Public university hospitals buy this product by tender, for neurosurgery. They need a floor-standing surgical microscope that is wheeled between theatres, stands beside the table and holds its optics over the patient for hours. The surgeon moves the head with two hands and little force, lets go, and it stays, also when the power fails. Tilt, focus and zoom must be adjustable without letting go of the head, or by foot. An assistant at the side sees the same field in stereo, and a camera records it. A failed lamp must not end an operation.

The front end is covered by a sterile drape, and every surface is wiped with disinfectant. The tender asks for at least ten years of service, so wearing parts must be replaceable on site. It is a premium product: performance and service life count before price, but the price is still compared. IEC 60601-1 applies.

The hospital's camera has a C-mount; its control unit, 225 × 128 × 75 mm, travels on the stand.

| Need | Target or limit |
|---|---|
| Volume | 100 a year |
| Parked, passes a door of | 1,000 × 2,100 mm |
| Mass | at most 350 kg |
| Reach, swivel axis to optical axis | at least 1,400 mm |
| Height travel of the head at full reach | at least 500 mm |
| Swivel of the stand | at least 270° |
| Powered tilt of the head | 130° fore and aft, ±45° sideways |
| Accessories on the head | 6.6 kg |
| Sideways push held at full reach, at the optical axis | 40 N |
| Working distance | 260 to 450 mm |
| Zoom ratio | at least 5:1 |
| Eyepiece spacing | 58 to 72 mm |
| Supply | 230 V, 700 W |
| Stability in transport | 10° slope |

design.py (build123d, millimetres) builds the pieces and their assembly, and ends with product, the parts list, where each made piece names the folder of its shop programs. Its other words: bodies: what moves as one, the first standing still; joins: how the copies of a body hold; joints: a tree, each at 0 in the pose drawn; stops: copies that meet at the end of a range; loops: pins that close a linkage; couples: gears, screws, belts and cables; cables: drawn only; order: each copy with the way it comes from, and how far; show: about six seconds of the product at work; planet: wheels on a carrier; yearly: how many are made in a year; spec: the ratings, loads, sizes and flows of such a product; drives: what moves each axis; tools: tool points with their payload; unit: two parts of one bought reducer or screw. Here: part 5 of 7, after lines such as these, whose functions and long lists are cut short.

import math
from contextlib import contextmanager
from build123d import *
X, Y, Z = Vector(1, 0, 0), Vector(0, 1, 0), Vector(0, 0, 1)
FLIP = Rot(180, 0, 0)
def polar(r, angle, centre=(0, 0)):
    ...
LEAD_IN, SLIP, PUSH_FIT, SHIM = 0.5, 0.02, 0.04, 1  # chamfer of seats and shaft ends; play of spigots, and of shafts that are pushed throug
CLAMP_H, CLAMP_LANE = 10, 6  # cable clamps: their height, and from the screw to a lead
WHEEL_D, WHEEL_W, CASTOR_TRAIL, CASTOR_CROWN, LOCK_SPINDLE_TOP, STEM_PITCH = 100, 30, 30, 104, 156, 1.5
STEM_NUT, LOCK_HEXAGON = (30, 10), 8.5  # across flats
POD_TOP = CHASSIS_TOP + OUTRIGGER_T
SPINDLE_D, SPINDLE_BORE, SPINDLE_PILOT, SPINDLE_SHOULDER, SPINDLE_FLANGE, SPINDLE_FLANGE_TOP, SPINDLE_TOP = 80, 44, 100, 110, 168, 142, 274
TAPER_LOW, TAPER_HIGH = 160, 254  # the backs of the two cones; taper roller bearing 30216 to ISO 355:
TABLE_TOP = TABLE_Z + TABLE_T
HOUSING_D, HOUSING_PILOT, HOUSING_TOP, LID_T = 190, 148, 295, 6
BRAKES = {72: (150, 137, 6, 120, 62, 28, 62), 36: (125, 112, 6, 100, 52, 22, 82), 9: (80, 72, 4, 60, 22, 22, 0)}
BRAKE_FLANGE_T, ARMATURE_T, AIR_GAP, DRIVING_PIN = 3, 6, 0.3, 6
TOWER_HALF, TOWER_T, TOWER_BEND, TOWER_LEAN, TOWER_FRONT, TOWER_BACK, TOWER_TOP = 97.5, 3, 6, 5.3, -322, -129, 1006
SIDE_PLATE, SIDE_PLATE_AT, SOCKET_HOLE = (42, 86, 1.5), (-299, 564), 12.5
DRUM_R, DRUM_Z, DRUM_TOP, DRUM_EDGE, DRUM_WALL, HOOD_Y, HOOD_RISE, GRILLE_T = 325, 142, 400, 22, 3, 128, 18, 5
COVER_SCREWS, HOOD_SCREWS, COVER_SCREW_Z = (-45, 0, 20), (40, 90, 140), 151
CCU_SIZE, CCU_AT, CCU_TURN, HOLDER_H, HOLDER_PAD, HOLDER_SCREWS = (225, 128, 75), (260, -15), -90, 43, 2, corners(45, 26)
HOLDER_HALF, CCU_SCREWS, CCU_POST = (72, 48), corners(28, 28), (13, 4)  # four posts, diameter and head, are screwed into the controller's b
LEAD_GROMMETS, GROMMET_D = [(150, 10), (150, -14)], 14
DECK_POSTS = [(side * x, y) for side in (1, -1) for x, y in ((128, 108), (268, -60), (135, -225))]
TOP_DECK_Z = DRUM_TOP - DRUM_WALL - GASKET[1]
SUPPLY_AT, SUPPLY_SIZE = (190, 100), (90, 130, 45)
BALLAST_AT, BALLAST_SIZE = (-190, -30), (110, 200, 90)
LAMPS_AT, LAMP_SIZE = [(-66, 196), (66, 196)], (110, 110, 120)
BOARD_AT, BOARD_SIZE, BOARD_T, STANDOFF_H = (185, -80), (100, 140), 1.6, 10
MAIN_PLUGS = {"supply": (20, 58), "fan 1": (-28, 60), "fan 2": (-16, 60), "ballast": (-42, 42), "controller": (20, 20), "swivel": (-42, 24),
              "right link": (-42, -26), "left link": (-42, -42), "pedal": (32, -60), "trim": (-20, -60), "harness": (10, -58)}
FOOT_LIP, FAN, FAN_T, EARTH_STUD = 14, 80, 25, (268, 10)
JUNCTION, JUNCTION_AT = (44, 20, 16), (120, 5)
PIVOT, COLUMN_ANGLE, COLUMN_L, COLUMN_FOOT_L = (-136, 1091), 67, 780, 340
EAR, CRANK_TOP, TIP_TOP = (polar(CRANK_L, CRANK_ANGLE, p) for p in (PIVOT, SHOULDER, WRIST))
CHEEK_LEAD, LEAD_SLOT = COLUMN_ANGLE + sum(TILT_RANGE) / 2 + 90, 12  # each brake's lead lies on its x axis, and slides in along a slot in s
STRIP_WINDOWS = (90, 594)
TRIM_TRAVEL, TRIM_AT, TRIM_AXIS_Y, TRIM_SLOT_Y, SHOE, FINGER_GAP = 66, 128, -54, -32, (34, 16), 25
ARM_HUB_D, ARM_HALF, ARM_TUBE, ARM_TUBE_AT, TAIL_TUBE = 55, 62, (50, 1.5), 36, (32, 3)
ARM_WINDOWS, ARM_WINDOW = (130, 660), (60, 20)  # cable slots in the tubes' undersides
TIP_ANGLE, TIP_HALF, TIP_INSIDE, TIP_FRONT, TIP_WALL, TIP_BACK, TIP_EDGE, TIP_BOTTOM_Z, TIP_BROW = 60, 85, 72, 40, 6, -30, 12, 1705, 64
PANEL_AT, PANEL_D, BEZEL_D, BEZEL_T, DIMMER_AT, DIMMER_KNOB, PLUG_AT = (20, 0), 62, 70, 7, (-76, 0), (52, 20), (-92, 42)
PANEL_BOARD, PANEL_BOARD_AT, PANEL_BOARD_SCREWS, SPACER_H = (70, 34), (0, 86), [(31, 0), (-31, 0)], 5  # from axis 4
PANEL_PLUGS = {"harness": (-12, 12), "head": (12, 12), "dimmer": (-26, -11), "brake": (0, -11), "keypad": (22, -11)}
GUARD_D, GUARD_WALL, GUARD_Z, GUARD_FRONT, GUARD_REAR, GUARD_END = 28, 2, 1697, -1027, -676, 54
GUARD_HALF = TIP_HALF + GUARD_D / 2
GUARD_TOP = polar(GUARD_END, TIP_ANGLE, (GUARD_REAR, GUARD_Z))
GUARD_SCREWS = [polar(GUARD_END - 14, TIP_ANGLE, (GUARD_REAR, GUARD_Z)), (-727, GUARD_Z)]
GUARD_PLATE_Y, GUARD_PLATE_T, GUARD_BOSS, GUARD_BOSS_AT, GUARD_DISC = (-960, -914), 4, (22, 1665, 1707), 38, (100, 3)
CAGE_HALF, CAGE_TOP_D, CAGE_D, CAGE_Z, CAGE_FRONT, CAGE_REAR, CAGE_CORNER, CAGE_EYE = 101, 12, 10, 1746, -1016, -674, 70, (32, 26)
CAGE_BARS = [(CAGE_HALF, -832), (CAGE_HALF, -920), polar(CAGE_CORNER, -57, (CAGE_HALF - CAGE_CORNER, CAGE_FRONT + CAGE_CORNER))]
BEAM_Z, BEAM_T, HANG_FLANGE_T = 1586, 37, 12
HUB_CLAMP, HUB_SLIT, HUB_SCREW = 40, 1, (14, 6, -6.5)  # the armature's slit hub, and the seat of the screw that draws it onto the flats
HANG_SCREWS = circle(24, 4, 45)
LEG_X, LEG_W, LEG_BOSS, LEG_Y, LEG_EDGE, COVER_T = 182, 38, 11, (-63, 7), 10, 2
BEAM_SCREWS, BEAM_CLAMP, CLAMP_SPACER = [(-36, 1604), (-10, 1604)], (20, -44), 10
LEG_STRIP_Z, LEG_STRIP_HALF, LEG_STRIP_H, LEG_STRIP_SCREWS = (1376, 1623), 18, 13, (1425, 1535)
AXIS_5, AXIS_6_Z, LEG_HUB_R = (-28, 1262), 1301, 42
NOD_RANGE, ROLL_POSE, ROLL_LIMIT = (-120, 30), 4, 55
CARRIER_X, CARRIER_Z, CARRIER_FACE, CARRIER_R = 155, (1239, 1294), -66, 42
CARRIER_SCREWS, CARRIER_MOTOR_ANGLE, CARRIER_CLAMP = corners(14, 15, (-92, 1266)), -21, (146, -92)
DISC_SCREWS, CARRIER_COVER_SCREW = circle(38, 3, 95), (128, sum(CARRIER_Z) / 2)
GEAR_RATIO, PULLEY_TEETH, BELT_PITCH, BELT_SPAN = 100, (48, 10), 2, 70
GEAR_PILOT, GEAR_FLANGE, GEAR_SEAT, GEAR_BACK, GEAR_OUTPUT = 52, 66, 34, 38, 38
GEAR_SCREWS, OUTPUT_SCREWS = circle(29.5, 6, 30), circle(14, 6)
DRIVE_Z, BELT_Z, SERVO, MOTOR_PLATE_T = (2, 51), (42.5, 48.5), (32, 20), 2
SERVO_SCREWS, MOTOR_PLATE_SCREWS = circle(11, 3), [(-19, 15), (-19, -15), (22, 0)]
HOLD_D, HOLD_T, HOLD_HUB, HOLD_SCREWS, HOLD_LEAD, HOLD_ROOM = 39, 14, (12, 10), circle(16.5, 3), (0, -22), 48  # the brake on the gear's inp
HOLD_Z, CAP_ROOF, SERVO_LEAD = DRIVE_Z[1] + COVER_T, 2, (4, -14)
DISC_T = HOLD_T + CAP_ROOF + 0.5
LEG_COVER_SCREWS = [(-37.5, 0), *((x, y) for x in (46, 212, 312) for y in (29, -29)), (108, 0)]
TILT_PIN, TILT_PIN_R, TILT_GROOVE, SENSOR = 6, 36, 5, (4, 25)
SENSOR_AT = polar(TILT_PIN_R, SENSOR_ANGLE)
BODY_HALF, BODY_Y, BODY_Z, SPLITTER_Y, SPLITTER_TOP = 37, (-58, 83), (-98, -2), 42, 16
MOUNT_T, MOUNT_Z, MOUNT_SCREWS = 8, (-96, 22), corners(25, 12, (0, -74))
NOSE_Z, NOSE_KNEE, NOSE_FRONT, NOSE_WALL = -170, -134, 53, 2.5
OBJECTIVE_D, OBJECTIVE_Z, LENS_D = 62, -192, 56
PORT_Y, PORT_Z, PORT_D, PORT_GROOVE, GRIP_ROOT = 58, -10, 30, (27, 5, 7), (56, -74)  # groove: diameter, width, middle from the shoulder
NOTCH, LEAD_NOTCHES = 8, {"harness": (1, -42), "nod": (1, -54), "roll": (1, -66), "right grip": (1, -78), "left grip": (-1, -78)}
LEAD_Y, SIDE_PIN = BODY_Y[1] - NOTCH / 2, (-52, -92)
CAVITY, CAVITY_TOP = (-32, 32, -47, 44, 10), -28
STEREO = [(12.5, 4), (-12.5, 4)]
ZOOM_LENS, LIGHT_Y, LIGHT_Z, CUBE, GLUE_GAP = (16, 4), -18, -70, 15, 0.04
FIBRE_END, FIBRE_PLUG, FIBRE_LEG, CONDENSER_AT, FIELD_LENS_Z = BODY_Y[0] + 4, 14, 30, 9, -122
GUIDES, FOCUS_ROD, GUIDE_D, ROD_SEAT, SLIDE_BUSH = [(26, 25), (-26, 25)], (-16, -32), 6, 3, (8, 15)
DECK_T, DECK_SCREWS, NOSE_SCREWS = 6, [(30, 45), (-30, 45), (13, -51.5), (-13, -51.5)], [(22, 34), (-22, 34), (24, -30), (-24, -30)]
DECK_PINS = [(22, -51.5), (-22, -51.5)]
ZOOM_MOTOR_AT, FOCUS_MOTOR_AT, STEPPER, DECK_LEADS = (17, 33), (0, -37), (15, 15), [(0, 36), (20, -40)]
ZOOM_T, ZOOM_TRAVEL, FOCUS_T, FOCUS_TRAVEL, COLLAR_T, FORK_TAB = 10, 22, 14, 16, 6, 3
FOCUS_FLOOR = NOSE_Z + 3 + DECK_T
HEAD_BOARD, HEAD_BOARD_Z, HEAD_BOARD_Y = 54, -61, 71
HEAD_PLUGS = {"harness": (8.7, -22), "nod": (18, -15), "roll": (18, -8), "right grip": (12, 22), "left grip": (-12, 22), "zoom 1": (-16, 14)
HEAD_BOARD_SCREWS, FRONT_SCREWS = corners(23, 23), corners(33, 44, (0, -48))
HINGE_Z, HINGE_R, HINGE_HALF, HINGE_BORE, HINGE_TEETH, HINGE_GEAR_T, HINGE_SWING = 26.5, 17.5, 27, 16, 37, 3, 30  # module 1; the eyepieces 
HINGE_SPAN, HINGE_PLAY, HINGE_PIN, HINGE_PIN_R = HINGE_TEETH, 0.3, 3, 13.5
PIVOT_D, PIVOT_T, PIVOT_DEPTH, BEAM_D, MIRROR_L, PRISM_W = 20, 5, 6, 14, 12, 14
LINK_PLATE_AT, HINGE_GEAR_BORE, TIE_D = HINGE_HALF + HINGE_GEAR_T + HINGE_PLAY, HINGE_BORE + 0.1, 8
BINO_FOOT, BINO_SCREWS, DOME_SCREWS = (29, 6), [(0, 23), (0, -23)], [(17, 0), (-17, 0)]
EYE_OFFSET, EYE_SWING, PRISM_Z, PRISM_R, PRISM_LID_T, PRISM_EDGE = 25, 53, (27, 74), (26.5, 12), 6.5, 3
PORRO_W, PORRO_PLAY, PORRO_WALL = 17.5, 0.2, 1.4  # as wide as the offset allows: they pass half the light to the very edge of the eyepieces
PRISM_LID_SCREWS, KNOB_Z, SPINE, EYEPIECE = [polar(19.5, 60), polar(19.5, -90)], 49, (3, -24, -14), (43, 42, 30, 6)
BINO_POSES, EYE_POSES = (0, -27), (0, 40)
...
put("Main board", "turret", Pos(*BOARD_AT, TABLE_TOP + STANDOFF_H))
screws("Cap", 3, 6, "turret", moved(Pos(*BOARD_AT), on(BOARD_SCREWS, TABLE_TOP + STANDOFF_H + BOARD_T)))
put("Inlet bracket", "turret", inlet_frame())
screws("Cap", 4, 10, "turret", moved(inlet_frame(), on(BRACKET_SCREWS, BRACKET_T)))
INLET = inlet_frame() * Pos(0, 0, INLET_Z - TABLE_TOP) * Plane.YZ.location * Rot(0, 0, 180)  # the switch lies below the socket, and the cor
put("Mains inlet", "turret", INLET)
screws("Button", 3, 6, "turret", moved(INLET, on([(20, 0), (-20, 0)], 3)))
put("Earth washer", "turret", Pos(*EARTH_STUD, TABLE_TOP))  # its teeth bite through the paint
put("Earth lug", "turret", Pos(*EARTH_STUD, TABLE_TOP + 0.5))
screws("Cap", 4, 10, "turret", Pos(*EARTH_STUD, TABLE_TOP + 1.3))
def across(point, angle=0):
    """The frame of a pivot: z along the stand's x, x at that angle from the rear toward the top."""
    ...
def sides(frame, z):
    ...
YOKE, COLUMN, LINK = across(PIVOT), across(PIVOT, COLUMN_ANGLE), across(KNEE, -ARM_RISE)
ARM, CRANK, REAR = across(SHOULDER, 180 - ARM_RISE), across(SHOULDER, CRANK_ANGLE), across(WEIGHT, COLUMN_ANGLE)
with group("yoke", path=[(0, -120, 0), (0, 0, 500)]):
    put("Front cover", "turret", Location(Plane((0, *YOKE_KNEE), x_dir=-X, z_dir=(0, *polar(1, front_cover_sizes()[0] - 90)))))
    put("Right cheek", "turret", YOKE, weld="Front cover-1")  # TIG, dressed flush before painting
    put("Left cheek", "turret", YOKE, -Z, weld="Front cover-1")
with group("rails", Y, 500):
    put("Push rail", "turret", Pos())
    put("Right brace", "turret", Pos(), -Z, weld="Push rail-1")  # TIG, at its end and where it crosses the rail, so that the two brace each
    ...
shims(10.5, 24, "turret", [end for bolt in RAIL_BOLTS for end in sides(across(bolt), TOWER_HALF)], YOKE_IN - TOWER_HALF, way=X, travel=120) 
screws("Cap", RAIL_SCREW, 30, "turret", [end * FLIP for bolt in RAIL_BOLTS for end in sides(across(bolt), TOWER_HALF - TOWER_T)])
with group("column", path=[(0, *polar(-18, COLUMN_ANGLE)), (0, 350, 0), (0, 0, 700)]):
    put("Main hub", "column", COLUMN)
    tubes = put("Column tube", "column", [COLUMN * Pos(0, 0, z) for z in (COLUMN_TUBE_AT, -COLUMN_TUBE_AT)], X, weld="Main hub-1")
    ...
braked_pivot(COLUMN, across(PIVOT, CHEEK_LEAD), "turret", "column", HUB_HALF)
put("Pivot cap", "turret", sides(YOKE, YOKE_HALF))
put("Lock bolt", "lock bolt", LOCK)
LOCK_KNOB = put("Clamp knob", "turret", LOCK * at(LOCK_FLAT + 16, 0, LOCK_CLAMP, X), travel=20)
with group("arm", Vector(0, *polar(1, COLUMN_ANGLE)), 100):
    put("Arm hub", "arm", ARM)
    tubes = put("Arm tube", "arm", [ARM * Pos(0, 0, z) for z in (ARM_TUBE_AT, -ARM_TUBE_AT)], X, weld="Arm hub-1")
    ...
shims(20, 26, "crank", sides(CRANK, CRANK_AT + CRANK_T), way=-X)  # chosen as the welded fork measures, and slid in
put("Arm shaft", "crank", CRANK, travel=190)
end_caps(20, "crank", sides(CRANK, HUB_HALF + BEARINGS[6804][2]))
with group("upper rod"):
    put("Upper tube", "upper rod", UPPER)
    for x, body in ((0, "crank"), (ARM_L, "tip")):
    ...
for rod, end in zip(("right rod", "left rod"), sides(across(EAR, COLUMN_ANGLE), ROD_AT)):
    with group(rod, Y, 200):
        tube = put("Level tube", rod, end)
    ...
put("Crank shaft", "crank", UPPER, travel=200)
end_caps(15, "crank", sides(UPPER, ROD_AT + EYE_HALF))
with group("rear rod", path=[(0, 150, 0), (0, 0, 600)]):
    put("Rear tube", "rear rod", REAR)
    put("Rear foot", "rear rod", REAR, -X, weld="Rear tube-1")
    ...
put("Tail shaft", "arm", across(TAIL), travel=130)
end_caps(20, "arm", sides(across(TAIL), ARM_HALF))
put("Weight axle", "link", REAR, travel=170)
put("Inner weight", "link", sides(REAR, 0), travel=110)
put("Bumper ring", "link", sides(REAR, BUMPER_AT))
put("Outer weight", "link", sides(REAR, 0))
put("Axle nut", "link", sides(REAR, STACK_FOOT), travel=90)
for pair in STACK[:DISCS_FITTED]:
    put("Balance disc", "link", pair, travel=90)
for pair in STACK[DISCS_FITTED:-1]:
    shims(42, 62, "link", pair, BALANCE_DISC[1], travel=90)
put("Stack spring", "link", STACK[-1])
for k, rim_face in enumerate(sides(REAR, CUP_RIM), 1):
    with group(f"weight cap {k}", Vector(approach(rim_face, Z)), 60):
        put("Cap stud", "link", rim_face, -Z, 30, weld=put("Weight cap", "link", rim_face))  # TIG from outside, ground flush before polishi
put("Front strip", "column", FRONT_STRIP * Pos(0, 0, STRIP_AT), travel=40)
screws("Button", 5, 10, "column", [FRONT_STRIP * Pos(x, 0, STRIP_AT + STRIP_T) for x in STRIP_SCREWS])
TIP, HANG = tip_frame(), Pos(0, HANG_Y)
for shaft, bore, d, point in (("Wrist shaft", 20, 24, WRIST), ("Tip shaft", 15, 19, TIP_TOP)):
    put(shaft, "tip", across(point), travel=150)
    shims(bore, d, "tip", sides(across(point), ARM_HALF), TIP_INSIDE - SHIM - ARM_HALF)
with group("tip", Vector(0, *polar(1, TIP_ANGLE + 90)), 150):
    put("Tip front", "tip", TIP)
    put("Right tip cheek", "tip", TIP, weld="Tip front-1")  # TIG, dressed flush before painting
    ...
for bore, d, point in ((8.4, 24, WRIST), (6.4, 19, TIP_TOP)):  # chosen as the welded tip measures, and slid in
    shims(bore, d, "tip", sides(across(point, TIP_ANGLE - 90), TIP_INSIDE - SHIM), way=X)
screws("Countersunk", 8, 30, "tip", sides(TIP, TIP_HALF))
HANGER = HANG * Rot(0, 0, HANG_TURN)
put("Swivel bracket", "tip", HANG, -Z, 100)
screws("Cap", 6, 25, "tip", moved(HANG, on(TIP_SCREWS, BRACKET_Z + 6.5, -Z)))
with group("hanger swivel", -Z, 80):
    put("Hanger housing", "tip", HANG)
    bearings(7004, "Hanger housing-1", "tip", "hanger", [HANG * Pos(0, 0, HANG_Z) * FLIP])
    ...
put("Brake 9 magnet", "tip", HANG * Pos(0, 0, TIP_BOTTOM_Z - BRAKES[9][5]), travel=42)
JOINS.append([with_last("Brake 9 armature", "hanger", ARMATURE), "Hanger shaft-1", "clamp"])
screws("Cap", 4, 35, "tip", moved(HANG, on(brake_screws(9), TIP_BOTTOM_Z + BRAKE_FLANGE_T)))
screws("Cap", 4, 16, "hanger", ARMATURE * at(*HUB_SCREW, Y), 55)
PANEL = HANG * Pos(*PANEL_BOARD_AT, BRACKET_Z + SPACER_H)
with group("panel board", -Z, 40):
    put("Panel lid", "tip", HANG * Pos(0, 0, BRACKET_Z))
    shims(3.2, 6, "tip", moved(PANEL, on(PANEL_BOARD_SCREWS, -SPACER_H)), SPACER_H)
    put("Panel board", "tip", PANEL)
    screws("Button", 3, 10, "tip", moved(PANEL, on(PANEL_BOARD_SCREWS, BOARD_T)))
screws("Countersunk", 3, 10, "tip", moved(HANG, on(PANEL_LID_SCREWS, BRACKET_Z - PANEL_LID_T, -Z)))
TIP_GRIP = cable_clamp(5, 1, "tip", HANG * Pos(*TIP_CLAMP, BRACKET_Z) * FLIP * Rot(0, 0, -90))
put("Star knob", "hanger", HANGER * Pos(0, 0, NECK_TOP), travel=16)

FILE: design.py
with group("guard", -Y, 450):  # TIG welded, then painted
    put("Guard rail", "tip", Pos())
    put("Guard sleeve", "tip", [end for point in GUARD_SCREWS for end in sides(across(point), TIP_HALF)], travel=30, weld="Guard rail-1")
    put("Guard plate", "tip", Pos(0, 0, GUARD_Z), weld="Guard rail-1")
    put("Guard boss", "tip", guard_bosses(), weld="Guard plate-1")
    put("Guard post", "tip", at(*(Vector(0, GUARD_FRONT, GUARD_Z) + POST_LEAN.normalized() * (GUARD_D / 2)), POST_LEAN), weld="Guard rail-1")
    put("Cage bottom", "tip", Pos(), weld="Guard post-1")
    rise = Vector(0, *polar(1, TIP_ANGLE))
    bars = put("Cage bar", "tip", [Location(Plane(Vector(side * x, y, CAGE_Z) + rise * (CAGE_D / 2 / rise.Z), x_dir=(0, *polar(1, TIP_ANGLE - 90)), z_dir=rise)) for side in (1, -1) for x, y in CAGE_BARS], weld="Cage bottom-1")
    put("Cage top", "tip", Pos(), weld=[*bars, "Cage bottom-1"])
    put("Cage eye", "tip", sides(across(TIP_TOP), TIP_HALF), weld="Cage top-1")
    put("Guard disc", "tip", Pos(0, 0, GUARD_BOSS[2]))
    screws("Button", 6, 12, "tip", guard_bosses(GUARD_BOSS[2] + GUARD_DISC[1]))
    put("Guard plug", "tip", [at(side * GUARD_HALF, *GUARD_TOP, rise) for side in (1, -1)], travel=10, press="Guard rail-1")
screws("Cap", 6, 45, "tip", sides(across(TIP_TOP), TIP_HALF + CAGE_EYE[1] - 6))
screws("Button", 5, 40, "tip", [end for point in GUARD_SCREWS for end in sides(across(point), TIP_HALF + GUARD_D)])


# Hanger and carrier
def tilt_drive(frame, name, body, output, housing):
    put("Reference sensor", body, frame * Pos(*SENSOR_AT, DRIVE_Z[0] + TILT_GROOVE), -Z, 40, glue=housing)
    put("Gear case", body, frame)
    with_last("Gear output", output, frame)
    wave = with_last("Gear input", f"{name} wave", frame)
    screws("Cap", 3, 12, body, moved(frame, on(GEAR_SCREWS, GEAR_BACK)))
    motor = frame * Pos(BELT_SPAN, 0)
    with group(f"{name} motor", Vector(approach(frame, Z)), 40):
        put("Motor plate", body, motor)
        _, rotor = put(("Servo stator", "Servo rotor"), (body, f"{name} rotor"), motor, -Z)
        screws("Button", 3, 6, body, moved(motor, on(SERVO_SCREWS, GEAR_BACK + MOTOR_PLATE_T)))
        put("Motor pulley", f"{name} rotor", motor, glue=rotor)  # both pulleys slide onto their flats with retaining compound
    screws("Button", 3, 8, body, moved(motor, on(MOTOR_PLATE_SCREWS, GEAR_BACK + MOTOR_PLATE_T)))
    put("Gear pulley", f"{name} wave", frame, glue=wave)
    benches[-1].append({"put": [], "in_place": "wound"})  # the endless belt is slipped over the pulleys' rims, and the motor then drawn back
    with_last("Toothed belt", body, frame)


def braked_cover(cover, place, frame, name, body):
    """The brake is screwed to its cover from inside, and slides onto the flat of the gear's input."""
    with group(f"{name} cover", Vector(approach(frame, Z)), 30):
        plate = put(cover, body, place)
        put("Lead sleeve", body, frame * Pos(*HOLD_LEAD, HOLD_Z), travel=10, press=plate)
        put(("Tilt brake", "Tilt brake hub"), (body, f"{name} wave"), frame)
        screws("Countersunk", 3, 10, body, moved(frame, on(HOLD_SCREWS, DRIVE_Z[1], -Z)))


NOD, ROLL = HANGER * NOD_DRIVE, HANGER * ROLL_DRIVE
HEAD = HANGER * Pos(0, 0, AXIS_6_Z) * Rot(0, ROLL_POSE, 0)
put("Hanger beam", "hanger", HANGER, -Z)
screws("Cap", 6, 30, "hanger", moved(HANGER, on(HANG_SCREWS, BEAM_Z + 18, -Z)))
shims(3.2, 6, "hanger", HANGER * Pos(*BEAM_CLAMP, BEAM_Z + BEAM_T), CLAMP_SPACER, way=-Y)
BEAM_GRIP = cable_clamp(5, 1, "hanger", HANGER * Pos(*BEAM_CLAMP, BEAM_Z + BEAM_T + CLAMP_SPACER) * Rot(0, 0, 180), CLAMP_SPACER)
with group("leg", Vector(approach(HANGER, X))):
    put("Hanger leg", "hanger", HANGER)
    tilt_drive(NOD, "nod", "hanger", "carrier", "Hanger leg-1")
    cable_bushes(6, GROMMET_D, "hanger", HANGER * NOD_LEAD, "Hanger leg-1")
    braked_cover("Leg cover", NOD * Pos(0, 0, DRIVE_Z[1]), NOD, "nod", "hanger")
    put("Brake cap", "hanger", NOD * Pos(0, 0, HOLD_Z))
    screws("Button", 3, 6, "hanger", moved(NOD, on(HOLD_SCREWS, HOLD_Z + HOLD_T + CAP_ROOF)))
    screws("Button", 3, 8, "hanger", moved(NOD, on(LEG_COVER_SCREWS, DRIVE_Z[1] + COVER_T)))
    put("Carrier arm", "carrier", HANGER, -X)
    screws("Cap", 4, 16, "carrier", moved(NOD, on(OUTPUT_SCREWS, CARRIER_X + 6 - NOD_FACE, -Z)))
    NOD_STOP = dowels(TILT_PIN, 16, "carrier", NOD * Pos(*SENSOR_AT, DRIVE_Z[0] + TILT_GROOVE - 0.5) * FLIP, "Carrier arm-1")
screws("Cap", 8, 40, "hanger", [HANGER * at(LEG_X + LEG_W - 14, *p, X) for p in BEAM_SCREWS])
LEG_STRIP = HANGER * Pos(LEG_X + LEG_W / 2, LEG_Y[0]) * Plane.XZ.location
put("Leg strip", "hanger", LEG_STRIP)
screws("Button", 4, 20, "hanger", moved(LEG_STRIP, on([(0, z) for z in LEG_STRIP_SCREWS], LEG_STRIP_H)))
with group("carrier beam", Vector(approach(HANGER, -X))):
    put("Carrier beam", "carrier", HANGER)
    tilt_drive(ROLL, "roll", "carrier", "head", "Carrier beam-1")
    cable_bushes(6, GROMMET_D, "carrier", HANGER * ROLL_LEAD, "Carrier beam-1")
    put("Head mount", "head", HEAD, Y)
    screws("Countersunk", 4, 16, "head", moved(HEAD, mount_screws()))
    ROLL_STOP = dowels(TILT_PIN, 14, "head", HEAD * at(0, CARRIER_FACE - DRIVE_Z[0] - TILT_GROOVE + 0.5, -TILT_PIN_R, Y), "Head mount-1")
    CARRIER_GRIP = cable_clamp(6, 2, "carrier", HANGER * Pos(*CARRIER_CLAMP, CARRIER_Z[0]) * FLIP)
screws("Cap", 5, 20, "carrier", [HANGER * at(NOD_FACE - 6, *p, X) for p in CARRIER_SCREWS])
CARRIER_COVER = HANGER * Pos(0, CARRIER_BACK) * Plane.XZ.location
braked_cover("Carrier cover", CARRIER_COVER, ROLL, "roll", "carrier")
screws("Button", 3, 8, "carrier", CARRIER_COVER * Pos(*CARRIER_COVER_SCREW, COVER_T))
put("Carrier disc", "carrier", CARRIER_COVER * Pos(0, AXIS_6_Z, COVER_T))
screws("Button", 3, 25, "carrier", moved(CARRIER_COVER, on(disc_screws(), COVER_T + DISC_T)))

# Binoculars and grips
BINOCULARS = [HEAD * Pos(0, STEREO[0][1], BODY_Z[1]), HEAD * Location(Plane((OBSERVER_FOOT, OBSERVER_Y, OBSERVER_Z), x_dir=Y, z_dir=X))]
BINO_HINGES, BINO_STOPS, EYES = [], [], []


def hinge_drum(piece, body, frame, z, light):
    """A base or a bridge with its two mirrors and its gears; the pin that keys each gear is also the stop."""
    drum = put(piece, body, frame)
    put("Rod mirror", body, [frame * Location(Plane((x, 0, z), x_dir=light, z_dir=X * x)) for x, _ in STEREO], travel=30, glue=drum)
    gears = [put("Hinge gear", body, frame * Location(Plane((x, 0, z), x_dir=Z, z_dir=X)), way) for x, way in ((HINGE_HALF, Z), (-HINGE_HALF - HINGE_GEAR_T, -Z))]
    return drum, [dowels(HINGE_PIN, 12, body, frame * place, [drum, gear]) for place, gear in zip(hinge_sides(HINGE_HALF - 5, HINGE_PIN_R, z), gears)]


def prism_housing(name, upper, side, pose, bridge, stop):
    pivot = upper * Pos(side * STEREO[0][0], 0, PRISM_Z[0] + PIVOT_T) * Rot(0, 0, 90 - side * (90 - pose))
    frame = pivot * Pos(EYE_OFFSET, 0, -PRISM_Z[0] - PIVOT_T)
    with group(name, Vector(approach(upper, Z)), 60):
        housing = put("Prism housing", name, frame)
        sleeve_name, pin_name = put(("Swing sleeve", "Swing pin"), (name, bridge[1]), pivot, -Z, 20, press=housing)
        put("Porro prisms", name, frame * Pos(0, 0, PRISM_Z[0] + PIVOT_T + PORRO_W), glue=housing)
        put("Prism lid", name, frame)
        screws("Cap", 3, 8, name, moved(frame, on(PRISM_LID_SCREWS, PRISM_Z[1] - 3.5)))
        put("Eyepiece", name, frame * Pos(0, 0, PRISM_Z[1]))
        screws("Set", 3, 10, name, frame * eyepiece_screw(EYEPIECE[2] / 2 - SLIP + 10))
        put("Spacing knob", name, frame * at(PRISM_R[0], 0, KNOB_Z, X), press=housing)
    JOINS.append([pin_name, bridge[0], "press"])
    EYES.append((name, bridge[1], pivot, side, [-pose, EYE_SWING - pose], [pin_name, sleeve_name], stop, housing))

def binocular(k):
    foot, name, turn = BINOCULARS[k - 1], f"binocular {k}", Rot(BINO_POSES[k - 1], 0, 0)
    lower = foot * Pos(0, 0, HINGE_Z) * turn
    upper = lower * Pos(0, 0, HINGE_SPAN) * turn
    with group(f"{name} base", Vector(approach(foot, Z)), 40):
        base, pins = hinge_drum("Binocular base", "head", foot, HINGE_Z, -Z)
        put("Tube lens", "head", moved(foot, on([(x, 0) for x, _ in STEREO], 2)), -Z, glue=base)
    screws("Cap", 4, 12, "head", moved(foot, on(BINO_SCREWS, BINO_FOOT[1] - 1)), 60)
    with group(name, Vector(approach(lower, Z)), 60):
        bridge, _ = hinge_drum("Binocular bridge", name, upper, 0, Z)
        stop_pins = dowels(HINGE_PIN, 8, name, moved(upper, swing_stops(PRISM_Z[0] - HINGE_PLAY - 5)), bridge)
        for side, eye, stop in zip((1, -1), ("right", "left"), stop_pins):
            prism_housing(f"{eye} eye {k}", upper, side, EYE_POSES[k - 1], (bridge, name), stop)
    body, frames = f"links {k}", [lower * Location(Plane((side * LINK_PLATE_AT, 0, HINGE_SPAN / 2), x_dir=Y, z_dir=X * side)) for side in (1, -1)]
    for side, frame in zip((1, -1), frames):
        if side < 0:
            put("Link tie", body, moved(frame, on(DOME_SCREWS, -LINK_PLATE_AT)), travel=70)
        with group(f"link {k} {side}", Vector(approach(frame, Z)), 30):
            link = put("Binocular link", body, frame)
            for way, drum, held in ((-1, base, "head"), (1, bridge, name)):
                JOINS.append([put(("Friction sleeve", "Friction pin"), (body, held), frame * Pos(0, way * side * HINGE_SPAN / 2, PIVOT_T), travel=20, press=link)[1], drum, "press"])
            put("Link prism", body, frame * Pos(0, 0, PIVOT_T), glue=link)
    for frame in frames:
        put("Binocular dome", body, frame * Pos(0, 0, PIVOT_T), travel=30)
        screws("Cap", 3, 12, body, moved(frame, on(DOME_SCREWS, PIVOT_T + 3)), 45)
    BINO_HINGES.append((lower, upper))
    BINO_STOPS.append(pins[0])


def handgrip(side, pose):
    root = HEAD * Pos(side * BODY_HALF, *GRIP_ROOT) * Rot(pose, 0, 0) * Location(Plane((0, 0, 0), x_dir=Z * -side, z_dir=X * side))
    arm = root * Pos(0, 0, GRIP_TUBE[1])
    grip = arm * Pos(0, 0, GRIP_AT) * Location(Plane((0, 0, 0), x_dir=Z * -side, z_dir=Y))
    put("Grip tube", "head", root)
    screws("Cap", 8, 90, "head", root * Pos(0, 0, GRIP_TUBE[1] - 10), 130)
    with group(f"grip {side}", Vector(approach(arm, Z)), 40):
        put("Grip arm", "head", arm)
        put("Grip tang", "head", grip)
        screws("Button", 4, 8, "head", [grip * at(x, way * (GRIP_ARM[0] / 2 - 1), 0, Y * way) for x in TANG_SCREWS for way in (1, -1)])
        handle = put("Handgrip", "head", grip)
        screws("Cap", 4, 20, "head", [grip * at(x, 15, z, Y) for x, z in GRIP_SCREWS])
        put("Grip button", "head", grip * at(0, -17, GRIP_BUTTON_Z, -Y), glue=handle)  # sealed in, as the grips are wiped down
        put("Thumb joystick", "head", grip * Pos(0, 0, GRIP_ROWS[-1][0]), glue=handle)
    put("Clamp knob", "head", arm * at(side * (GRIP_GROOVE[0] / 2 + 16), 0, GRIP_GROOVE[2], X * side), travel=20)
    return grip


# Head: the optics are built up on their rods, and pushed into the body from below. Mirrors and prisms are set on a collimator, and held there while their cement cures
UPWARD, FORWARD = Vector(approach(HEAD, Z)), Vector(approach(HEAD, Y))
ZOOM_Z = [BODY_Z[0] + (ZOOM_T + ZOOM_TRAVEL) / 2 + k * (ZOOM_T + ZOOM_TRAVEL + COLLAR_T) for k in (0, 1)]
FOCUS_Z = FOCUS_FLOOR + FOCUS_TRAVEL / 2
with group("head", FORWARD, 120):
    put("Head body", "head", HEAD)
    put("Fixed zoom lens", "head", moved(HEAD, on(STEREO, CAVITY_TOP + ZOOM_LENS[1], -Z)), travel=80, glue="Head body-1")
    put("Splitter cube", "head", moved(HEAD, on(STEREO, PORT_Z - CUBE / 2)), glue="Head body-1")
    with group("condenser", -FORWARD, 40):
        put("Condenser tube", "head", HEAD * at(0, FIBRE_END, LIGHT_Z, Y))
        put("Condenser", "head", HEAD * at(0, FIBRE_END + CONDENSER_AT, LIGHT_Z, Y), glue="Condenser tube-1")
    JOINS.append(["Condenser tube-1", "Head body-1", "glue"])
    dowels(3, 10, "head", [HEAD * Pos(*point, BODY_Z[0] + 5) * FLIP for point in DECK_PINS], "Head body-1")
    dowels(3, 24, "head", HEAD * at(8 - BODY_HALF, *SIDE_PIN, -X), "Head body-1")
    with group("optics", -UPWARD, 100):
        put("Objective mount", "head", HEAD)
        put("Front doublet", "head", HEAD * Pos(0, 0, OBJECTIVE_Z + 4), glue="Objective mount-1")
        guides = put("Guide rod", "head", moved(HEAD, on(GUIDES, 0)))
        put("Focus rod", "head", HEAD * Pos(*FOCUS_ROD))
        screws("Cap", 3, 10, "head", moved(HEAD, on([*GUIDES, FOCUS_ROD], FOCUS_FLOOR - DECK_T, -Z)))
        motors = moved(HEAD, stepper_frames())
        with group("focus", UPWARD, 150):
            carriage = put("Focus carriage", "focus", HEAD * Pos(0, 0, FOCUS_Z))
            put("Slide bush", "focus", HEAD * Pos(*FOCUS_ROD, FOCUS_Z), -Z, press=carriage)
            put("Slide bush", "focus", HEAD * Pos(*FOCUS_ROD, FOCUS_Z + SLIDE_BUSH[1]), press=carriage)
            put("Focus triplet", "focus", HEAD * Pos(0, 0, FOCUS_Z + 1.5), glue=carriage)
            NUTS = {"focus": put("Stepper nut", "focus", HEAD * Pos(*FOCUS_MOTOR_AT, FOCUS_Z + FOCUS_T / 2), press=carriage)}
        put("Stop collar", "head", HEAD * Pos(*FOCUS_ROD, FOCUS_FLOOR + FOCUS_TRAVEL + 2 * SLIDE_BUSH[1]), press="Focus rod-1")
        with group("deck", UPWARD, 150):
            put("Optics deck", "head", HEAD)
            put("Fixed zoom lens", "head", moved(HEAD, on(STEREO, BODY_Z[0] - ZOOM_LENS[1])), glue="Optics deck-1")
            cable_bushes(6.8, 8, "head", moved(HEAD, on(DECK_LEADS, BODY_Z[0] - DECK_T, -Z)), "Optics deck-1")
            put("Light prism", "head", HEAD * Pos(0, LIGHT_Y, BODY_Z[0]), glue="Optics deck-1")
            field = HEAD * Pos(0, LIGHT_Y, FIELD_LENS_Z)
            put("Field lens", "head", field * FLIP * Pos(0, 0, 0.1), travel=20, glue=put("Field tube", "head", field, -Z, 20, glue="Optics deck-1"))
            STEPPERS = {}
            for frame, slide, screw in zip(motors, ("zoom 1", "zoom 2", "focus"), ("Stepper screw", "Stepper screw", "Focus screw")):
                STEPPERS[slide] = put(("Stepper case", screw), ("head", f"{slide} screw"), frame, -Z, 80)
                screws("Cap", 2, 6, "head", [frame * place * FLIP for place in stepper_screws(-1)])
        for k, (slide, z) in enumerate(zip(("zoom 1", "zoom 2"), ZOOM_Z)):
            frame = HEAD * Pos(0, 0, z) * Rot(0, 180 * k, 0)
            with group(slide, UPWARD, 80):
                carriage = put("Zoom carriage", slide, frame)
                put("Slide bush", slide, frame * Pos(*GUIDES[0], -ZOOM_T / 2), press=carriage)
                put("Moving zoom lens", slide, moved(HEAD, on(STEREO, z - ZOOM_LENS[1] / 2)), glue=carriage)
                NUTS[slide] = put("Stepper nut", slide, frame * Pos(*ZOOM_MOTOR_AT), press=carriage)
            if k == 0:  # the stops between the two carriages
                reach = SLIDE_BUSH[1] + (ZOOM_TRAVEL - ZOOM_T) / 2
                for rod, point, foot in zip(guides, GUIDES, (z + reach, ZOOM_Z[1] - reach - COLLAR_T)):
                    put("Stop collar", "head", HEAD * Pos(*point, foot), press=rod)
    screws("Cap", 3, 12, "head", moved(HEAD, on(DECK_SCREWS, BODY_Z[0] - DECK_T, -Z)), 100)
    screws("Cap", 3, 30, "head", moved(HEAD, on(GUIDES, BODY_Z[1] - 3.5)))
    put("Head nose", "head", HEAD, -Z, 100)
    screws("Button", 3, 8, "head", moved(HEAD, on(NOSE_SCREWS, NOSE_Z, -Z)))
    shims(3.2, 6, "head", moved(HEAD, head_board_screws(HEAD_BOARD_Y - SPACER_H)), SPACER_H)
    put("Head board", "head", HEAD * Pos(0, HEAD_BOARD_Y, HEAD_BOARD_Z) * Rot(-90, 0, 0))
    screws("Button", 3, 12, "head", moved(HEAD, head_board_screws(HEAD_BOARD_Y + BOARD_T)))
    put("Notch grommet", "head", [HEAD * Location(Plane((side * BODY_HALF, LEAD_Y, z), x_dir=Y, z_dir=X * side)) for side, z in LEAD_NOTCHES.values()], X, 20, press="Head body-1")
    put("Head front", "head", HEAD * Pos(0, BODY_Y[1] + COVER_T) * Plane.XZ.location, -Z)
    screws("Button", 3, 8, "head", moved(HEAD, body_front(FRONT_SCREWS, BODY_Y[1] + COVER_T)))
    put("Fibre elbow", "head", HEAD * Pos(0, BODY_Y[0], LIGHT_Z) * Plane.XZ.location, travel=20, press="Condenser tube-1")
    binocular(1)
    PORT = HEAD * Pos(BODY_HALF, PORT_Y, PORT_Z) * Plane.YZ.location
    with group("observer tube", Vector(approach(HEAD, X)), 60):
        put("Observer tube", "head", PORT)
        put("Camera splitter", "head", PORT * Pos(0, 0, CAMERA_X - BODY_HALF), glue="Observer tube-1")
        with group("prism cell", Vector(approach(HEAD, X)), 40):
            cell = put("Prism cell", "image", PORT)
            put("Relay lens", "image", PORT * Pos(0, 0, CELL_Z[0] + ZOOM_LENS[1]) * FLIP, travel=20, glue=cell)
            put("Pechan prism", "image", PORT * Pos(0, 0, CELL_Z[1]), travel=30, glue=cell)
            put("Cell seal", "image", PORT * Pos(0, 0, CELL_Z[0] + 1.95), -Z, 20)
        IMAGE_STOP = dowels(*IMAGE_PIN, "image", PORT * image_pin(CELL_D / 2 - IMAGE_PIN_SEAT), [put("Image ring", "image", PORT, travel=30), cell])
        put("Relay prism", "head", HEAD * Pos(STEREO[0][0], PORT_Y, PORT_Z), -X, glue="Observer tube-1")
        camera = HEAD * Pos(CAMERA_X, PORT_Y, PORT_Z + CAMERA_SEAT)
        put("Video lens", "head", camera * Pos(0, 0, -CAMERA_NOSE - ZOOM_LENS[1] - 0.5), travel=20, glue="Observer tube-1")
        put("Camera head", "head", camera)
        put("Camera knob", "head", PORT * camera_screw(20 - SLIP), travel=14)
    screws("Cap", 4, 16, "head", HEAD * Pos(BODY_HALF - PORT_GROOVE[2], PORT_Y, PORT_Z + PORT_GROOVE[0] / 2 + 16))
    ELBOW = PORT * Pos(0, 0, OBSERVER_X[1] - BODY_HALF) * Rot(0, 0, OBSERVER_RISE[1])
    BALL = ELBOW * Pos(OBSERVER_RISE[0], 0)
    with group("observer", Vector(approach(HEAD, X)), 60):
        put("Observer elbow", "head", ELBOW)
        put("Rod mirror", "head", ELBOW * FLIP, travel=70, glue="Observer elbow-1")
        put("Observer ball", "head", BALL, X)
        screws("Cap", 5, 50, "head", moved(ELBOW, elbow_screws(ELBOW_HEADS, -X)), 102)
        put("Rod mirror", "head", BALL * Rot(0, 0, 180), travel=90, glue="Observer ball-1")
        screws("Set", 3, 10, "head", moved(BALL, mirror_screws(HINGE_BORE / 2 + 10)), 22)
        put("Relay lens", "head", BINOCULARS[1] * Pos(0, 0, -RELAY_DEPTH), travel=30, glue="Observer ball-1")
        put("Observer splitter", "head", BINOCULARS[1] * Pos(0, 0, -OBSERVER_SPLITTER[0] - 0.5), glue="Observer ball-1")
        binocular(2)
    screws("Button", 4, 8, "head", moved(ELBOW, elbow_clamps(ELBOW_R - 1)))
    GRIPS = [handgrip(side, pose) for side, pose in zip((1, -1), GRIP_POSES)]
screws("Countersunk", 5, 18, "head", moved(HEAD, body_back(MOUNT_SCREWS, BODY_Y[0] - MOUNT_T)))

# Covers of the drum
CONTROLLER = holder_frame() * Pos(0, 0, HOLDER_H + HOLDER_PAD)
with group("top deck", Y, 500):
    put("Top deck", "turret", Pos(0, 0, TOP_DECK_Z))
    put("Seam gasket", "turret", Pos(0, 0, TOP_DECK_Z), glue="Top deck-1")
screws("Countersunk", 5, 16, "turret", on(DECK_POSTS, TOP_DECK_Z))
with group("right cover", path=[(20, 0, 0), (0, 0, 25), (320, 0, 0)]):
    put("Right drum cover", "turret", Pos())
    with group("controller"):
        put("Controller holder", "turret", holder_frame())
        put("Holder pad", "turret", holder_frame() * Pos(0, 0, HOLDER_H), glue="Controller holder-1")
        put("Camera controller", "turret", CONTROLLER)
        screws("Cap", 4, 10, "turret", moved(CONTROLLER, on(CCU_SCREWS, -CCU_POST[1], -Z)), 55)
    screws("Tapping", 3.5, 13, "turret", moved(holder_frame(), on(HOLDER_SCREWS, -DRUM_WALL, -Z)))
cable_bushes(5, GROMMET_D, "turret", on(LEAD_GROMMETS, DRUM_TOP), "Right drum cover-1")
with group("left cover", path=[(-20, 0, 0), (0, 0, 25), (-320, 0, 0)]):
    put("Left drum cover", "turret", Pos())
with group("hood", path=[(0, 20, 0), (0, 0, 25), (0, 220, 0)]):
    put("Lamp hood", "turret", Pos())
    put("Hood grille", "turret", Pos(), -Y, glue="Lamp hood-1")
screws("Button", 4, 12, "turret", rim([*COVER_SCREWS, *(180 - a for a in COVER_SCREWS), *HOOD_SCREWS], DRUM_R))
put("Mains connector", "turret", INLET * Pos(0, 0, 3), travel=20, press="Mains inlet-1")  # held by the grip of its contacts

# ---------------------------------------------------------------- cables

def run(body, frame, *points):
    return [(body, (frame * Pos(*point)).position) for point in points]


def cable(d, finish, *runs):
    """A cable through these runs; at each point it heads evenly between its neighbours."""
    bodies, points = zip(*(point for part in runs for point in part))
    steps = [(b - a).normalized() for a, b in zip(points, points[1:])]
    headings = [(a + b).normalized() for a, b in zip(steps[:1] + steps, steps + steps[-1:])]
    return {"d": d, "finish": finish, "through": [[body, [round(v, 1) for v in point], [round(v, 3) for v in heading]] for body, point, heading in zip(bodies, points, headings)]}


def fixed(*points):
    return run("turret", Pos(), *points)


def main_plug(name, height=60):
    """From a plug on the main board, straight up."""
    x, y = MAIN_PLUGS[name]
    return run("turret", Pos(*BOARD_AT, TABLE_TOP + STANDOFF_H + BOARD_T), (x, y, 0), (x, y, height / 2), (x - 8, y, height))


def into_tower(x, lane=0):
    """Between the swivel housing and the tower's side, under its back, and up its front."""
    return fixed((112, -100, 232 - lane), (min(x + 30, 72), -150, 228 - lane), (x, -235, 290 - lane), (x, -305, 450))


def up_yoke(x):
    return fixed((x, -345, 640), (x, -370, 790), (x, -315, 905))


def trunk(x, y, tube):
    """Under the main hub, up between the column's tubes, over the cross bar and through one of the arm's tubes."""
    return [*up_yoke(x), *run("column", COLUMN, (-105, 5, x), (-45, -72, x), (25, -72, x), (STRIP_WINDOWS[0], -19, x), (160, y, x), (350, y, x), (525, y, x), (STRIP_WINDOWS[1], -19, x),
                             (665, -58, x), (722, -28, 1.5 * x)),
            *run("arm", ARM, (55, 58, tube), (ARM_WINDOWS[0], 23, tube), (215, 0, tube), (400, 0, tube), (575, 0, tube), (ARM_WINDOWS[1], 23, tube))]


def head_socket(name):
    x, y = HEAD_PLUGS[name]
    return x, HEAD_BOARD_Y + 3, HEAD_BOARD_Z - y


def head_plug(name):
    """From a plug on the head board, out through the head's side."""
    side, z = LEAD_NOTCHES[name]
    return run("head", HEAD, head_socket(name), (side * 26, LEAD_Y, z), (side * 35, LEAD_Y, z), (side * 44, LEAD_Y, z))


def panel_plug(name):
    x, y = PANEL_PLUGS[name]
    return run("tip", PANEL, (x, y, BOARD_T), (x, y, 14))


def from_controller(k, across):
    """From the controller's back, low under the counterweight, and down through a grommet."""
    (x, y), back = LEAD_GROMMETS[k], -CCU_SIZE[0] / 2
    return [*run("turret", CONTROLLER, (back, across, 25), (back - 14, across, 24), (back - 26, across - 14, -2)), *fixed((182 + 8 * k, 96, 414), (x + 12 + 10 * k, y + 42, 420), (x + 2, y + 13, 423), (x, y, DRUM_TOP + 10), (x, y, DRUM_TOP), (x, y, 375))]


def leg_loop(lane, inset):
    """The slack of axes 6 and 5: from the head through the clamp under the carrier, and in a loop to the front of the leg."""
    x, y = CARRIER_CLAMP
    return [*run("head", HEAD, (68, 80 + inset, -84), (64, 58, -112 + inset)), *run("carrier", HANGER, (76, 4, 1178 + inset), (104, -56 + lane, 1194 + inset), (x - 24, y + lane + 6, 1226)),
            *run("carrier", CARRIER_GRIP, (-9, -lane, 0), (0, -lane, 0), (9, -lane, 0)), *run("carrier", HANGER, (x + 22, y + lane + 3, 1218)),
            *run("hanger", HANGER, (178, -64, 1156 + inset), (197 - inset / 2, -36, 1116 + inset), (227 - inset, -12, 1104 + inset), (246 - inset, 10, 1150 + inset), (224 - inset, 24, 1212), (204 - inset, 28, 1262))]


def coil(x, y, z, r, turns, pitch):
    """The retractile length of a lead, along -y from its top."""
    return [(x - r * math.sin(k * math.pi / 3), y - k * pitch / 6, z + r * math.cos(k * math.pi / 3)) for k in range(6 * turns + 1)]


def in_drive(body, frame, z, *start):
    """Beside the belt to the servo."""
    x, y = BELT_SPAN + SERVO_LEAD[0], SERVO_LEAD[1]
    return run(body, frame, *start, (30, -17, z), (55, -17, z), (x - 3, y - 1, z - 1), (x, y, GEAR_BACK + 3), (x, y, GEAR_BACK))


BLACK_LEAD, WHITE_LEAD, GREY_LEAD = "black rubber", "white rubber", "grey rubber"
JUNCTION_LEADS = Pos(*JUNCTION_AT, TABLE_TOP + 9)
SUPPLY_TOP, BALLAST_TOP = (TABLE_TOP + size[2] for size in (SUPPLY_SIZE, BALLAST_SIZE))
STRIP_Y, STRIP_LANES = LEG_Y[0] - 5.5, [LEG_X + LEG_W / 2 + x for x in (-10, 10)]

# Mains, 230 V 3 A, class I: cord, inlet with switch and both fuses, then the supply and the ballast; the earth wire has its own stud on the turntable.
# Only 24 V and less leaves the drum. Every lead is a sheathed cable with two cores or more, drawn as one.
# Lamp rail: the ballast gives 14 V 21 A to one xenon lamp at a time; the main board switches it by the control lead. Each lamp feeds one leg of the forked light guide.
# 24 V rail: the supply gives 16.7 A to the main board, which takes 13 A with all brakes open and all motors at their peak. Each branch has its fuse there.
#   Brakes of axes 1 to 3 (1.7 A and 4 x 1.1 A, 3 A fuse an axis): a MOSFET with a diode each. Trim motor (1.2 A) and its encoder: bridge with a current limit. Two fans (0.1 A).
#   The harness (5 A fuse) takes 4.7 A at most, the CAN bus and the release line to the panel board, with the keypad, the dimmer and the brake of axis 4 (0.75 A), and on to the head board.
#   It has two cores for each pole, on two XH contacts of 3 A; at the head board it takes 3.9 A on three PH contacts of 2 A for each pole.
#   Head board: the servos of axes 5 and 6 (1.8 A peak each with the brake; their built-in drivers switch it, and read the reference sensor), a driver for each of the three steppers (5 V 0.25 A) and both grips.
#   The grips' hold-to-run buttons feed the release line: without it, or without power, the brakes of axes 1 to 4 are closed.
#   The servos have an enable line of their own, so that they run with the stand locked. The head board raises it only while the right grip's joystick or, over the bus, the foot switch's is held;
#   a resistor drops it if the controller stops, and the servos' brakes close. The left grip's joystick and the foot switch's two rockers run zoom and focus.
# 12 V 1.3 A: from the main board to the camera controller, which feeds the camera head through the video lead.
CABLES = [
    cable(8, BLACK_LEAD, run("turret", INLET, (0, -50, 19), (0, -80, 19), (0, -140, 21)), fixed((334, 72, 420), (348, 30, 478), (348, -40, 482), (334, -96, 436), (272, -126, 412), (190, -128, 405), (130, -112, 405),
          (60, -100, 406), (-60, -100, 406), (-200, -110, 408), (-280, -124, 410), (-320, -136, 370), (-322, -160, 280), (-330, -170, 190), (-403, -170, 122), (-470, -170, 140), (-445, -160, 215), (-375, -150, 252), (-345, -120, 190),
          (-400, -60, 40), (-480, 40, 4), (-600, 200, 4))),
    cable(7, GREY_LEAD, run("turret", INLET, (-6, -8, -28), (-6, -8, -45)), fixed((238, 76, 240), (212, 90, 226), (208, 92, SUPPLY_TOP))),
    cable(7, GREY_LEAD, run("turret", INLET, (6, 2, -28), (6, 2, -50)), fixed((200, 40, 268), (110, 70, 330), (-60, 70, 335), (-165, 40, 300), (-185, 30, 270), (-188, 28, BALLAST_TOP))),
    cable(3, "green rubber", run("turret", INLET, (0, -16, -28), (0, -16, -34), (0, -4, -42)), fixed((262, 52, 192), (266, 44, 168), (EARTH_STUD[0], 34, 162), (EARTH_STUD[0], 26, 161.7))),
    cable(6, GREY_LEAD, fixed((170, 58, SUPPLY_TOP), (170, 54, 228), (180, 15, 245)), main_plug("supply", 50)[::-1]),
    cable(7, GREY_LEAD, fixed((-170, 55, BALLAST_TOP), (-170, 57, 272), (-165, 105, 285), (-160, 165, 255), (-145, 190, 240), (-121, 192, 240))),
    cable(7, GREY_LEAD, fixed((-210, 55, BALLAST_TOP), (-208, 57, 280), (-160, 82, 345), (0, 88, 355), (135, 86, 345), (170, 125, 310), (168, 170, 265), (146, 192, 240), (121, 192, 240))),
    cable(3, GREY_LEAD, main_plug("ballast"), fixed((105, -20, 325), (0, -20, 345), (-150, -20, 315), (-170, -20, 275), (-170, -20, BALLAST_TOP))),
    *(cable(3, GREY_LEAD, main_plug(f"fan {k + 1}"), fixed((125, 50 + 10 * k, 300), (x + 30, 104 + 14 * k, 312), (x, y, 304), (x, y + 62, 292), (x, y + 67, 274), (x, y + 67, TABLE_TOP + (LAMP_SIZE[2] + FAN) / 2))) for k, (x, y) in enumerate(LAMPS_AT)),
    cable(4, GREY_LEAD, main_plug("swivel"), fixed((112, -50, 310), (75, -30, 338), (48, -12, 325), (45, -10, HOUSING_TOP + LID_T + SHIM + BRAKE_FLANGE_T))),

    cable(5, GREY_LEAD, main_plug("pedal"), into_tower(45, -12), fixed((50, -305, 535), (66, -299, 562), (TOWER_HALF + SIDE_PLATE[2] - 16, *SIDE_PLATE_AT))),
    *(cable(4, GREY_LEAD, main_plug(plug), into_tower(side * 58, lane), up_yoke(side * 88), run("turret", YOKE, *((*polar(r, angle), side * 85) for r, angle in ((135, 220), (100, 199), (86, CHEEK_LEAD + 1), (72, CHEEK_LEAD), (BRAKES[36][3] / 2, CHEEK_LEAD)))))
      for side, plug, lane in ((1, "right cheek", 8), (-1, "left cheek", 14))),
    *(cable(4, GREY_LEAD, main_plug(plug), into_tower(side * 34, lane), up_yoke(side * 36), run("column", COLUMN, (-135, 25, side * 44), (-190, 0, side * 55), (-235, 0, side * 58), (-255, 0, side * 58), (50 - COLUMN_FOOT_L, 0, side * 58)))
      for side, plug, lane in ((1, "right link", 20), (-1, "left link", 26))),
    cable(5, GREY_LEAD, main_plug("trim"), into_tower(24, 32), up_yoke(25), run("column", COLUMN, (-140, 15, 24), (-195, -25, 12)), run("link", LINK, (112, 58, 0), (170, 14, 0), (225, -6, 0), (256, -16, 0), (264, TRIM_AXIS_Y + 18, 0))),
    # The fibre guide, from both lamps to the head
    cable(7, BLACK_LEAD, fixed((LAMPS_AT[0][0], 125, 219), (-58, 106, 217), (-25, 104, 206), (50, 100, 186), (92, 74, 174), (113, 40, 168)), run("turret", JUNCTION_LEADS, (-4, 18, 0), (-4, 10, 0))),
    cable(7, BLACK_LEAD, fixed((LAMPS_AT[1][0], 125, 219), (73, 104, 216), (104, 78, 196), (122, 44, 173)), run("turret", JUNCTION_LEADS, (4, 18, 0), (4, 10, 0))),
    cable(9, BLACK_LEAD, run("turret", JUNCTION_LEADS, (0, -10, 0), (0, -20, 0)), fixed((118, -56, 192)), into_tower(11, -4), trunk(11, 0, ARM_TUBE_AT), run("tip", Pos(), (30, -565, 1765), (12, -612, 1680), (6, -638, 1580), (8, -668, 1495)),
          run("hanger", HANGER, (84, 30, 1447), (84, -40, 1462), (98, -70, 1530), (124, -70, 1592), (160, STRIP_Y, 1609), (184, STRIP_Y, 1598), *((STRIP_LANES[0], STRIP_Y, z) for z in (1574, 1560, 1480, 1390, 1376)), (198, -78, 1322), (200, -88, 1238),
              (183, -90, 1166), (147, -90, 1122)), run("head", HEAD, (96, -86, -192), (30, -76, -180), (0, -65, -138), (0, BODY_Y[0] - 5, LIGHT_Z - FIBRE_LEG))),
    # The harness: from the main board to the panel board and the tip's socket; from the plug through the hollow shaft of axis 4, where it only twists, and under the carrier to the head
    cable(7, BLACK_LEAD, main_plug("harness"), into_tower(-11, 4), trunk(-11, -5, -ARM_TUBE_AT - 4), run("tip", Pos(), (-30, -570, 1772), (-16, -650, 1752)), panel_plug("harness")[::-1]),
    cable(6, GREY_LEAD, panel_plug("head"), run("tip", TIP, (-100, -16, 24), (PLUG_AT[0], 4, PLUG_AT[1]), (PLUG_AT[0], TIP_FRONT - 16, PLUG_AT[1]))),
    cable(6, WHITE_LEAD, run("tip", TIP * tip_face(PLUG_AT), (0, 0, 56), (0, 0, 70)), run("tip", HANG, (12, -6, 1808), (0, -4, 1780), (0, 0, 1740)),
          run("hanger", HANGER, (0, 0, 1700), (0, 0, 1640), (0, 0, 1600), (0, 0, 1588), (12, 12, 1572), (44, 28, 1576), (150, 20, 1578), (194, 14, 1545), (206, 13, 1480), (206, 13, 1400), (207, 22, 1325)), leg_loop(-CLAMP_LANE, 0)[::-1],
          run("head", HEAD, (62, LEAD_Y + 4, -52)), head_plug("harness")[::-1]),
    cable(3, GREY_LEAD, panel_plug("dimmer"), run("tip", TIP, (-112, 2, -14), (-92, 4, -4), (DIMMER_AT[0], 10, 0), (DIMMER_AT[0], TIP_FRONT - TIP_WALL - 12, 0))),
    cable(1, GREY_LEAD, panel_plug("keypad"), run("tip", TIP, (-95, 12, 22), (-45, 29, 14), (0, 31, 3), (15, 32, 0), (PANEL_AT[0], 38, 0), (PANEL_AT[0], TIP_FRONT + BEZEL_T - 2, 0))),
    cable(3, GREY_LEAD, panel_plug("brake")[:1], run("tip", HANG, (0, 72, 1708), (0, 58, 1702), (0, 46, 1698), (0, BRAKES[9][3] / 2, 1698))),
    # Video, outside all bores: from the controller through the arm to a clamp under the tip. A coiled length gives the 130 that axis 4 winds onto its housing, and a loop beside the head the slack of axes 5 and 6
    cable(5, BLACK_LEAD, from_controller(0, -40), fixed((130, -30, 320), (112, -80, 270)), into_tower(-11, 12)[1:], trunk(-11, 5, 4 - ARM_TUBE_AT), run("tip", HANG, (-40, 215, 1765), (-62, 160, 1696), (-70, 125, 1680)),
          run("tip", TIP_GRIP, (12, CLAMP_LANE, 0), (5, CLAMP_LANE, 0), (-5, CLAMP_LANE, 0)), run("tip", HANG, *coil(-62, 72, 1658, 18, 3, 6), (-76, 44, 1664), (-68, 18, 1653)),
          run("hanger", HANGER, (-47, 12, 1651), (-40, -26, 1648), (-12, -48, 1641)), run("hanger", BEAM_GRIP, (5, CLAMP_LANE, 0), (-5, CLAMP_LANE, 0)),
          run("hanger", HANGER, (70, -60, 1635), (146, STRIP_Y, 1623), (186, STRIP_Y, 1616), *((STRIP_LANES[1], STRIP_Y, z) for z in (1588, 1562, 1480, 1385)), (196, -72, 1352), (170, -62, 1326)),
          run("carrier", HANGER, (134, -28, 1286), (118, -8, 1232), (104, 22, 1186)), run("head", HEAD, (90, 76, -124), (78, 128, -90), (76, 146, -20), (CAMERA_X, 122, 30), (CAMERA_X, PORT_Y + 32, PORT_Z + 43))),
    cable(5, BLACK_LEAD, from_controller(1, -10), fixed((152, -16, 330)), main_plug("controller")[::-1]),
    # Servos with their brakes and sensors, grips and steppers
    cable(6, WHITE_LEAD, head_plug("nod"), leg_loop(CLAMP_LANE, 12), run("hanger", HANGER, (195, 32, 1305), (LEG_X + 15, 16, 1331), (LEG_X + 15, 0, AXIS_5[1] + BELT_SPAN), (LEG_X + 15, AXIS_5[0] + SERVO[0] / 2, AXIS_5[1] + BELT_SPAN))),
    cable(6, WHITE_LEAD, head_plug("roll"), run("head", HEAD, (59, 82, -84), (55, 64, -106), (58, 14, -112)), run("carrier", HANGER, (92, -36, 1178), (82, -84, 1192)), run("carrier", HANGER * ROLL_LEAD, (0, 0, 14), (0, 0, 0), (0, 0, -21))),
    *(cable(2, GREY_LEAD, in_drive(body, frame, *way)) for body, frame in (("hanger", NOD), ("carrier", ROLL)) for way in (
        (BELT_Z[1] - 0.5, (0, -HOLD_D / 2, HOLD_Z + 9), (*HOLD_LEAD, HOLD_Z + 5), (*HOLD_LEAD, HOLD_Z - 1), (3, -23, 48.5), (14, -23, 48)),
        (BELT_Z[0] + 2, (*SENSOR_AT, DRIVE_Z[0] + TILT_GROOVE + SENSOR[1]), (*SENSOR_AT, GEAR_BACK), (11.5, -29.5, 43.5), (17, -22, 44.5)))),
    *(cable(4, WHITE_LEAD, head_plug(name), run("head", HEAD, (side * 75, 86, -100)), run("head", grip, (side * 30, -38, 48), (0, -32, GRIP_LEAD_Z - 2), (0, -12, GRIP_LEAD_Z), (0, 1, 72), (0, 2, 88), (0, 0, GRIP_ROWS[-1][0] - 14)))
      for name, side, grip in zip(("right grip", "left grip"), (1, -1), GRIPS)),
    *(cable(1, GREY_LEAD, run("head", grip, (0, -4, GRIP_BUTTON_Z), (0, -2, GRIP_BUTTON_Z + 3), (0, -3, GRIP_ROWS[-1][0] - 14))) for grip in GRIPS),
    *(cable(3, GREY_LEAD, run("head", HEAD, head_socket(name), (x, LEAD_Y + 2, -80), (x, HEAD_BOARD_Y, -84), (x, 50, -84), (x, 39, -87), (x, 36, -98), *rest)) for name, x, rest in (
        ("zoom 1", 2, [(2, 35, -106), (5, 33, -110), (9.5, 33, -111)]), ("zoom 2", -2, [(-2, 35, -106), (-5, 33, -110), (-9.5, 33, -111)]),
        ("focus", 0, [(0, 32, -108), (4, 20, -110), (26, 10, -109), (28, -28, -109), (21, -39, -105), (19, -40, -96), (14, -39, -90), (7.5, -37, -89)]))),
]

PIECES = {
    "Chassis": made("cast iron", "#24282b paint"),
    "Outrigger": made(ALU, SILVER),
    "Pod skirt": made("ABS", "black plastic"),
    "Castor stem": bought(CASTOR, "steel", "zinc steel", 70, threads=tapped(20, [Pos(0, 0, POD_TOP)], POD_TOP - CASTOR_CROWN - 12, STEM_PITCH, male=True)),
    "Castor nut": bought("thin nut ISO 8675 M20 x 1.5", "steel", "zinc steel", threads=tapped(20, [Pos()], STEM_NUT[1], STEM_PITCH)),
    "Castor fork": bought(CASTOR, "steel", "zinc steel", 400),
    "Castor wheel": bought(CASTOR, "polyurethane", "grey plastic", 280),
    "Castor lock": bought(CASTOR, "steel", "zinc steel", 40, threads=tapped(4, [Pos(0, 0, LOCK_SPINDLE_TOP)], 12)),
    "Lock lever": made("PA12", "#2b2c2c plastic"),
    "Spindle": made(C45, "blackened steel", threads=tapped(SPINDLE_D, [Pos(0, 0, SPINDLE_TOP)], SPINDLE_TOP - TAPER_HIGH + 1, 2, male=True)),
    "Swivel housing": made(ALU, SILVER),
    "Taper cup": bought("taper roller bearing 30216, 80 x 140 x 28.25", "bearing steel", "bright steel", 528),
    "Taper cone": bought("taper roller bearing 30216, 80 x 140 x 28.25", "bearing steel", "bright steel", 1072),
    "Spindle seal": bought("shaft seal DIN 3760 A 110 x 140 x 12", "rubber NBR", "black rubber", 160),
    "Spindle nut": bought("lock nut KMK 16 with locking insert, M80 x 2", "steel", "blackened steel", 450, threads=tapped(SPINDLE_D, [Pos(0, 0, 18)], 18, 2)),
    "Turntable": made(ALU, WHITE),
    "Brake lid": made(STEEL, "zinc steel"),
    **{f"Brake {size} {part}": bought(f"permanent-magnet brake {size} N m, 24 V {watts} W, closed without current", "steel", "zinc steel", share * grams,
                                      **({"threads": tapped(4, [at(HUB_SCREW[0], -HUB_SLIT / 2, HUB_SCREW[2], Y)], 12)} if (size, part) == (9, "armature") else {}))
       for size, watts, grams in ((72, 40, 2950), (36, 26, 1500), (9, 18, 480)) for part, share in (("magnet", 0.8), ("armature", 0.2))},
    "Tower": made(STEEL, WHITE),
    "Tower wall": made(STEEL, WHITE),
    "Tower foot": made(STEEL, WHITE),
    "Tower back": made(STEEL, WHITE),
    "Lock bush": made(STEEL, WHITE),
    "Edge trim": bought("self-adhesive edge trim, angle 4 x 3", "rubber EPDM", "black rubber"),
    "Side plate": made(STAINLESS, BRIGHT),
    "Pedal socket": bought("panel socket for the foot switch, 10 poles, M12 x 1", "brass", "chrome", 14, threads=tapped(12, [Pos()], 16, 1, male=True)),
    "Socket nut": bought("panel nut M12 x 1", "brass", "chrome", threads=tapped(12, [Pos(0, 0, 3)], 3, 1)),
    "Power supply": bought("medical power supply 100-240 V to 24 V 16.7 A 400 W, enclosed", "aluminium", SILVER, 800),
    "Lamp ballast": bought("xenon lamp ballast with igniter, 100-240 V 300 W, two outputs", "aluminium", SILVER, 1900),
    "Xenon lamp": bought("xenon lamp module 300 W with heat filter, thermal cut-out and fibre port", "aluminium", "#202020 paint", 1100, threads=tapped(4, moved(FAN_SEAT, fan_screws(0)), 10)),
    "Fibre junction": bought("junction of a bifurcated fibre light guide 5, two legs into one", "aluminium", SILVER, 30),
    "Lamp duct": made("PA12", "black plastic"),
    "Lamp fan": bought("fan 80 x 25, 24 V 2 W, 60 m3/h", "PBT", "black plastic", 80),
    "Board standoff": bought("hexagon standoff M3 x 10, male and female", "brass", "brass", 2, threads=tapped(3, [Pos(0, 0, STANDOFF_H)], 7) + tapped(3, [Pos()], 6, male=True)),
    "Main board": made("FR4", "green"),
    "Inlet bracket": made(STAINLESS, BRIGHT),
    "Mains inlet": bought("mains inlet IEC 60320 C14 with switch and two slow fuses, 250 V 10 A", "PA66", "black plastic", 45),
    "Mains connector": bought("mains cord with angled connector IEC 60320 C13, 3 x 1.5 mm2", "PVC", "black plastic"),
    "Earth washer": bought("serrated lock washer DIN 6798 A 4.3", "spring steel", "zinc steel"),
    "Earth lug": bought("ring lug M4 for the earth wire", "brass", "tin"),
    "Right drum cover": made(HOUSING_PLASTIC, WHITE),
    "Left drum cover": made(HOUSING_PLASTIC, WHITE),
    "Lamp hood": made(HOUSING_PLASTIC, WHITE),
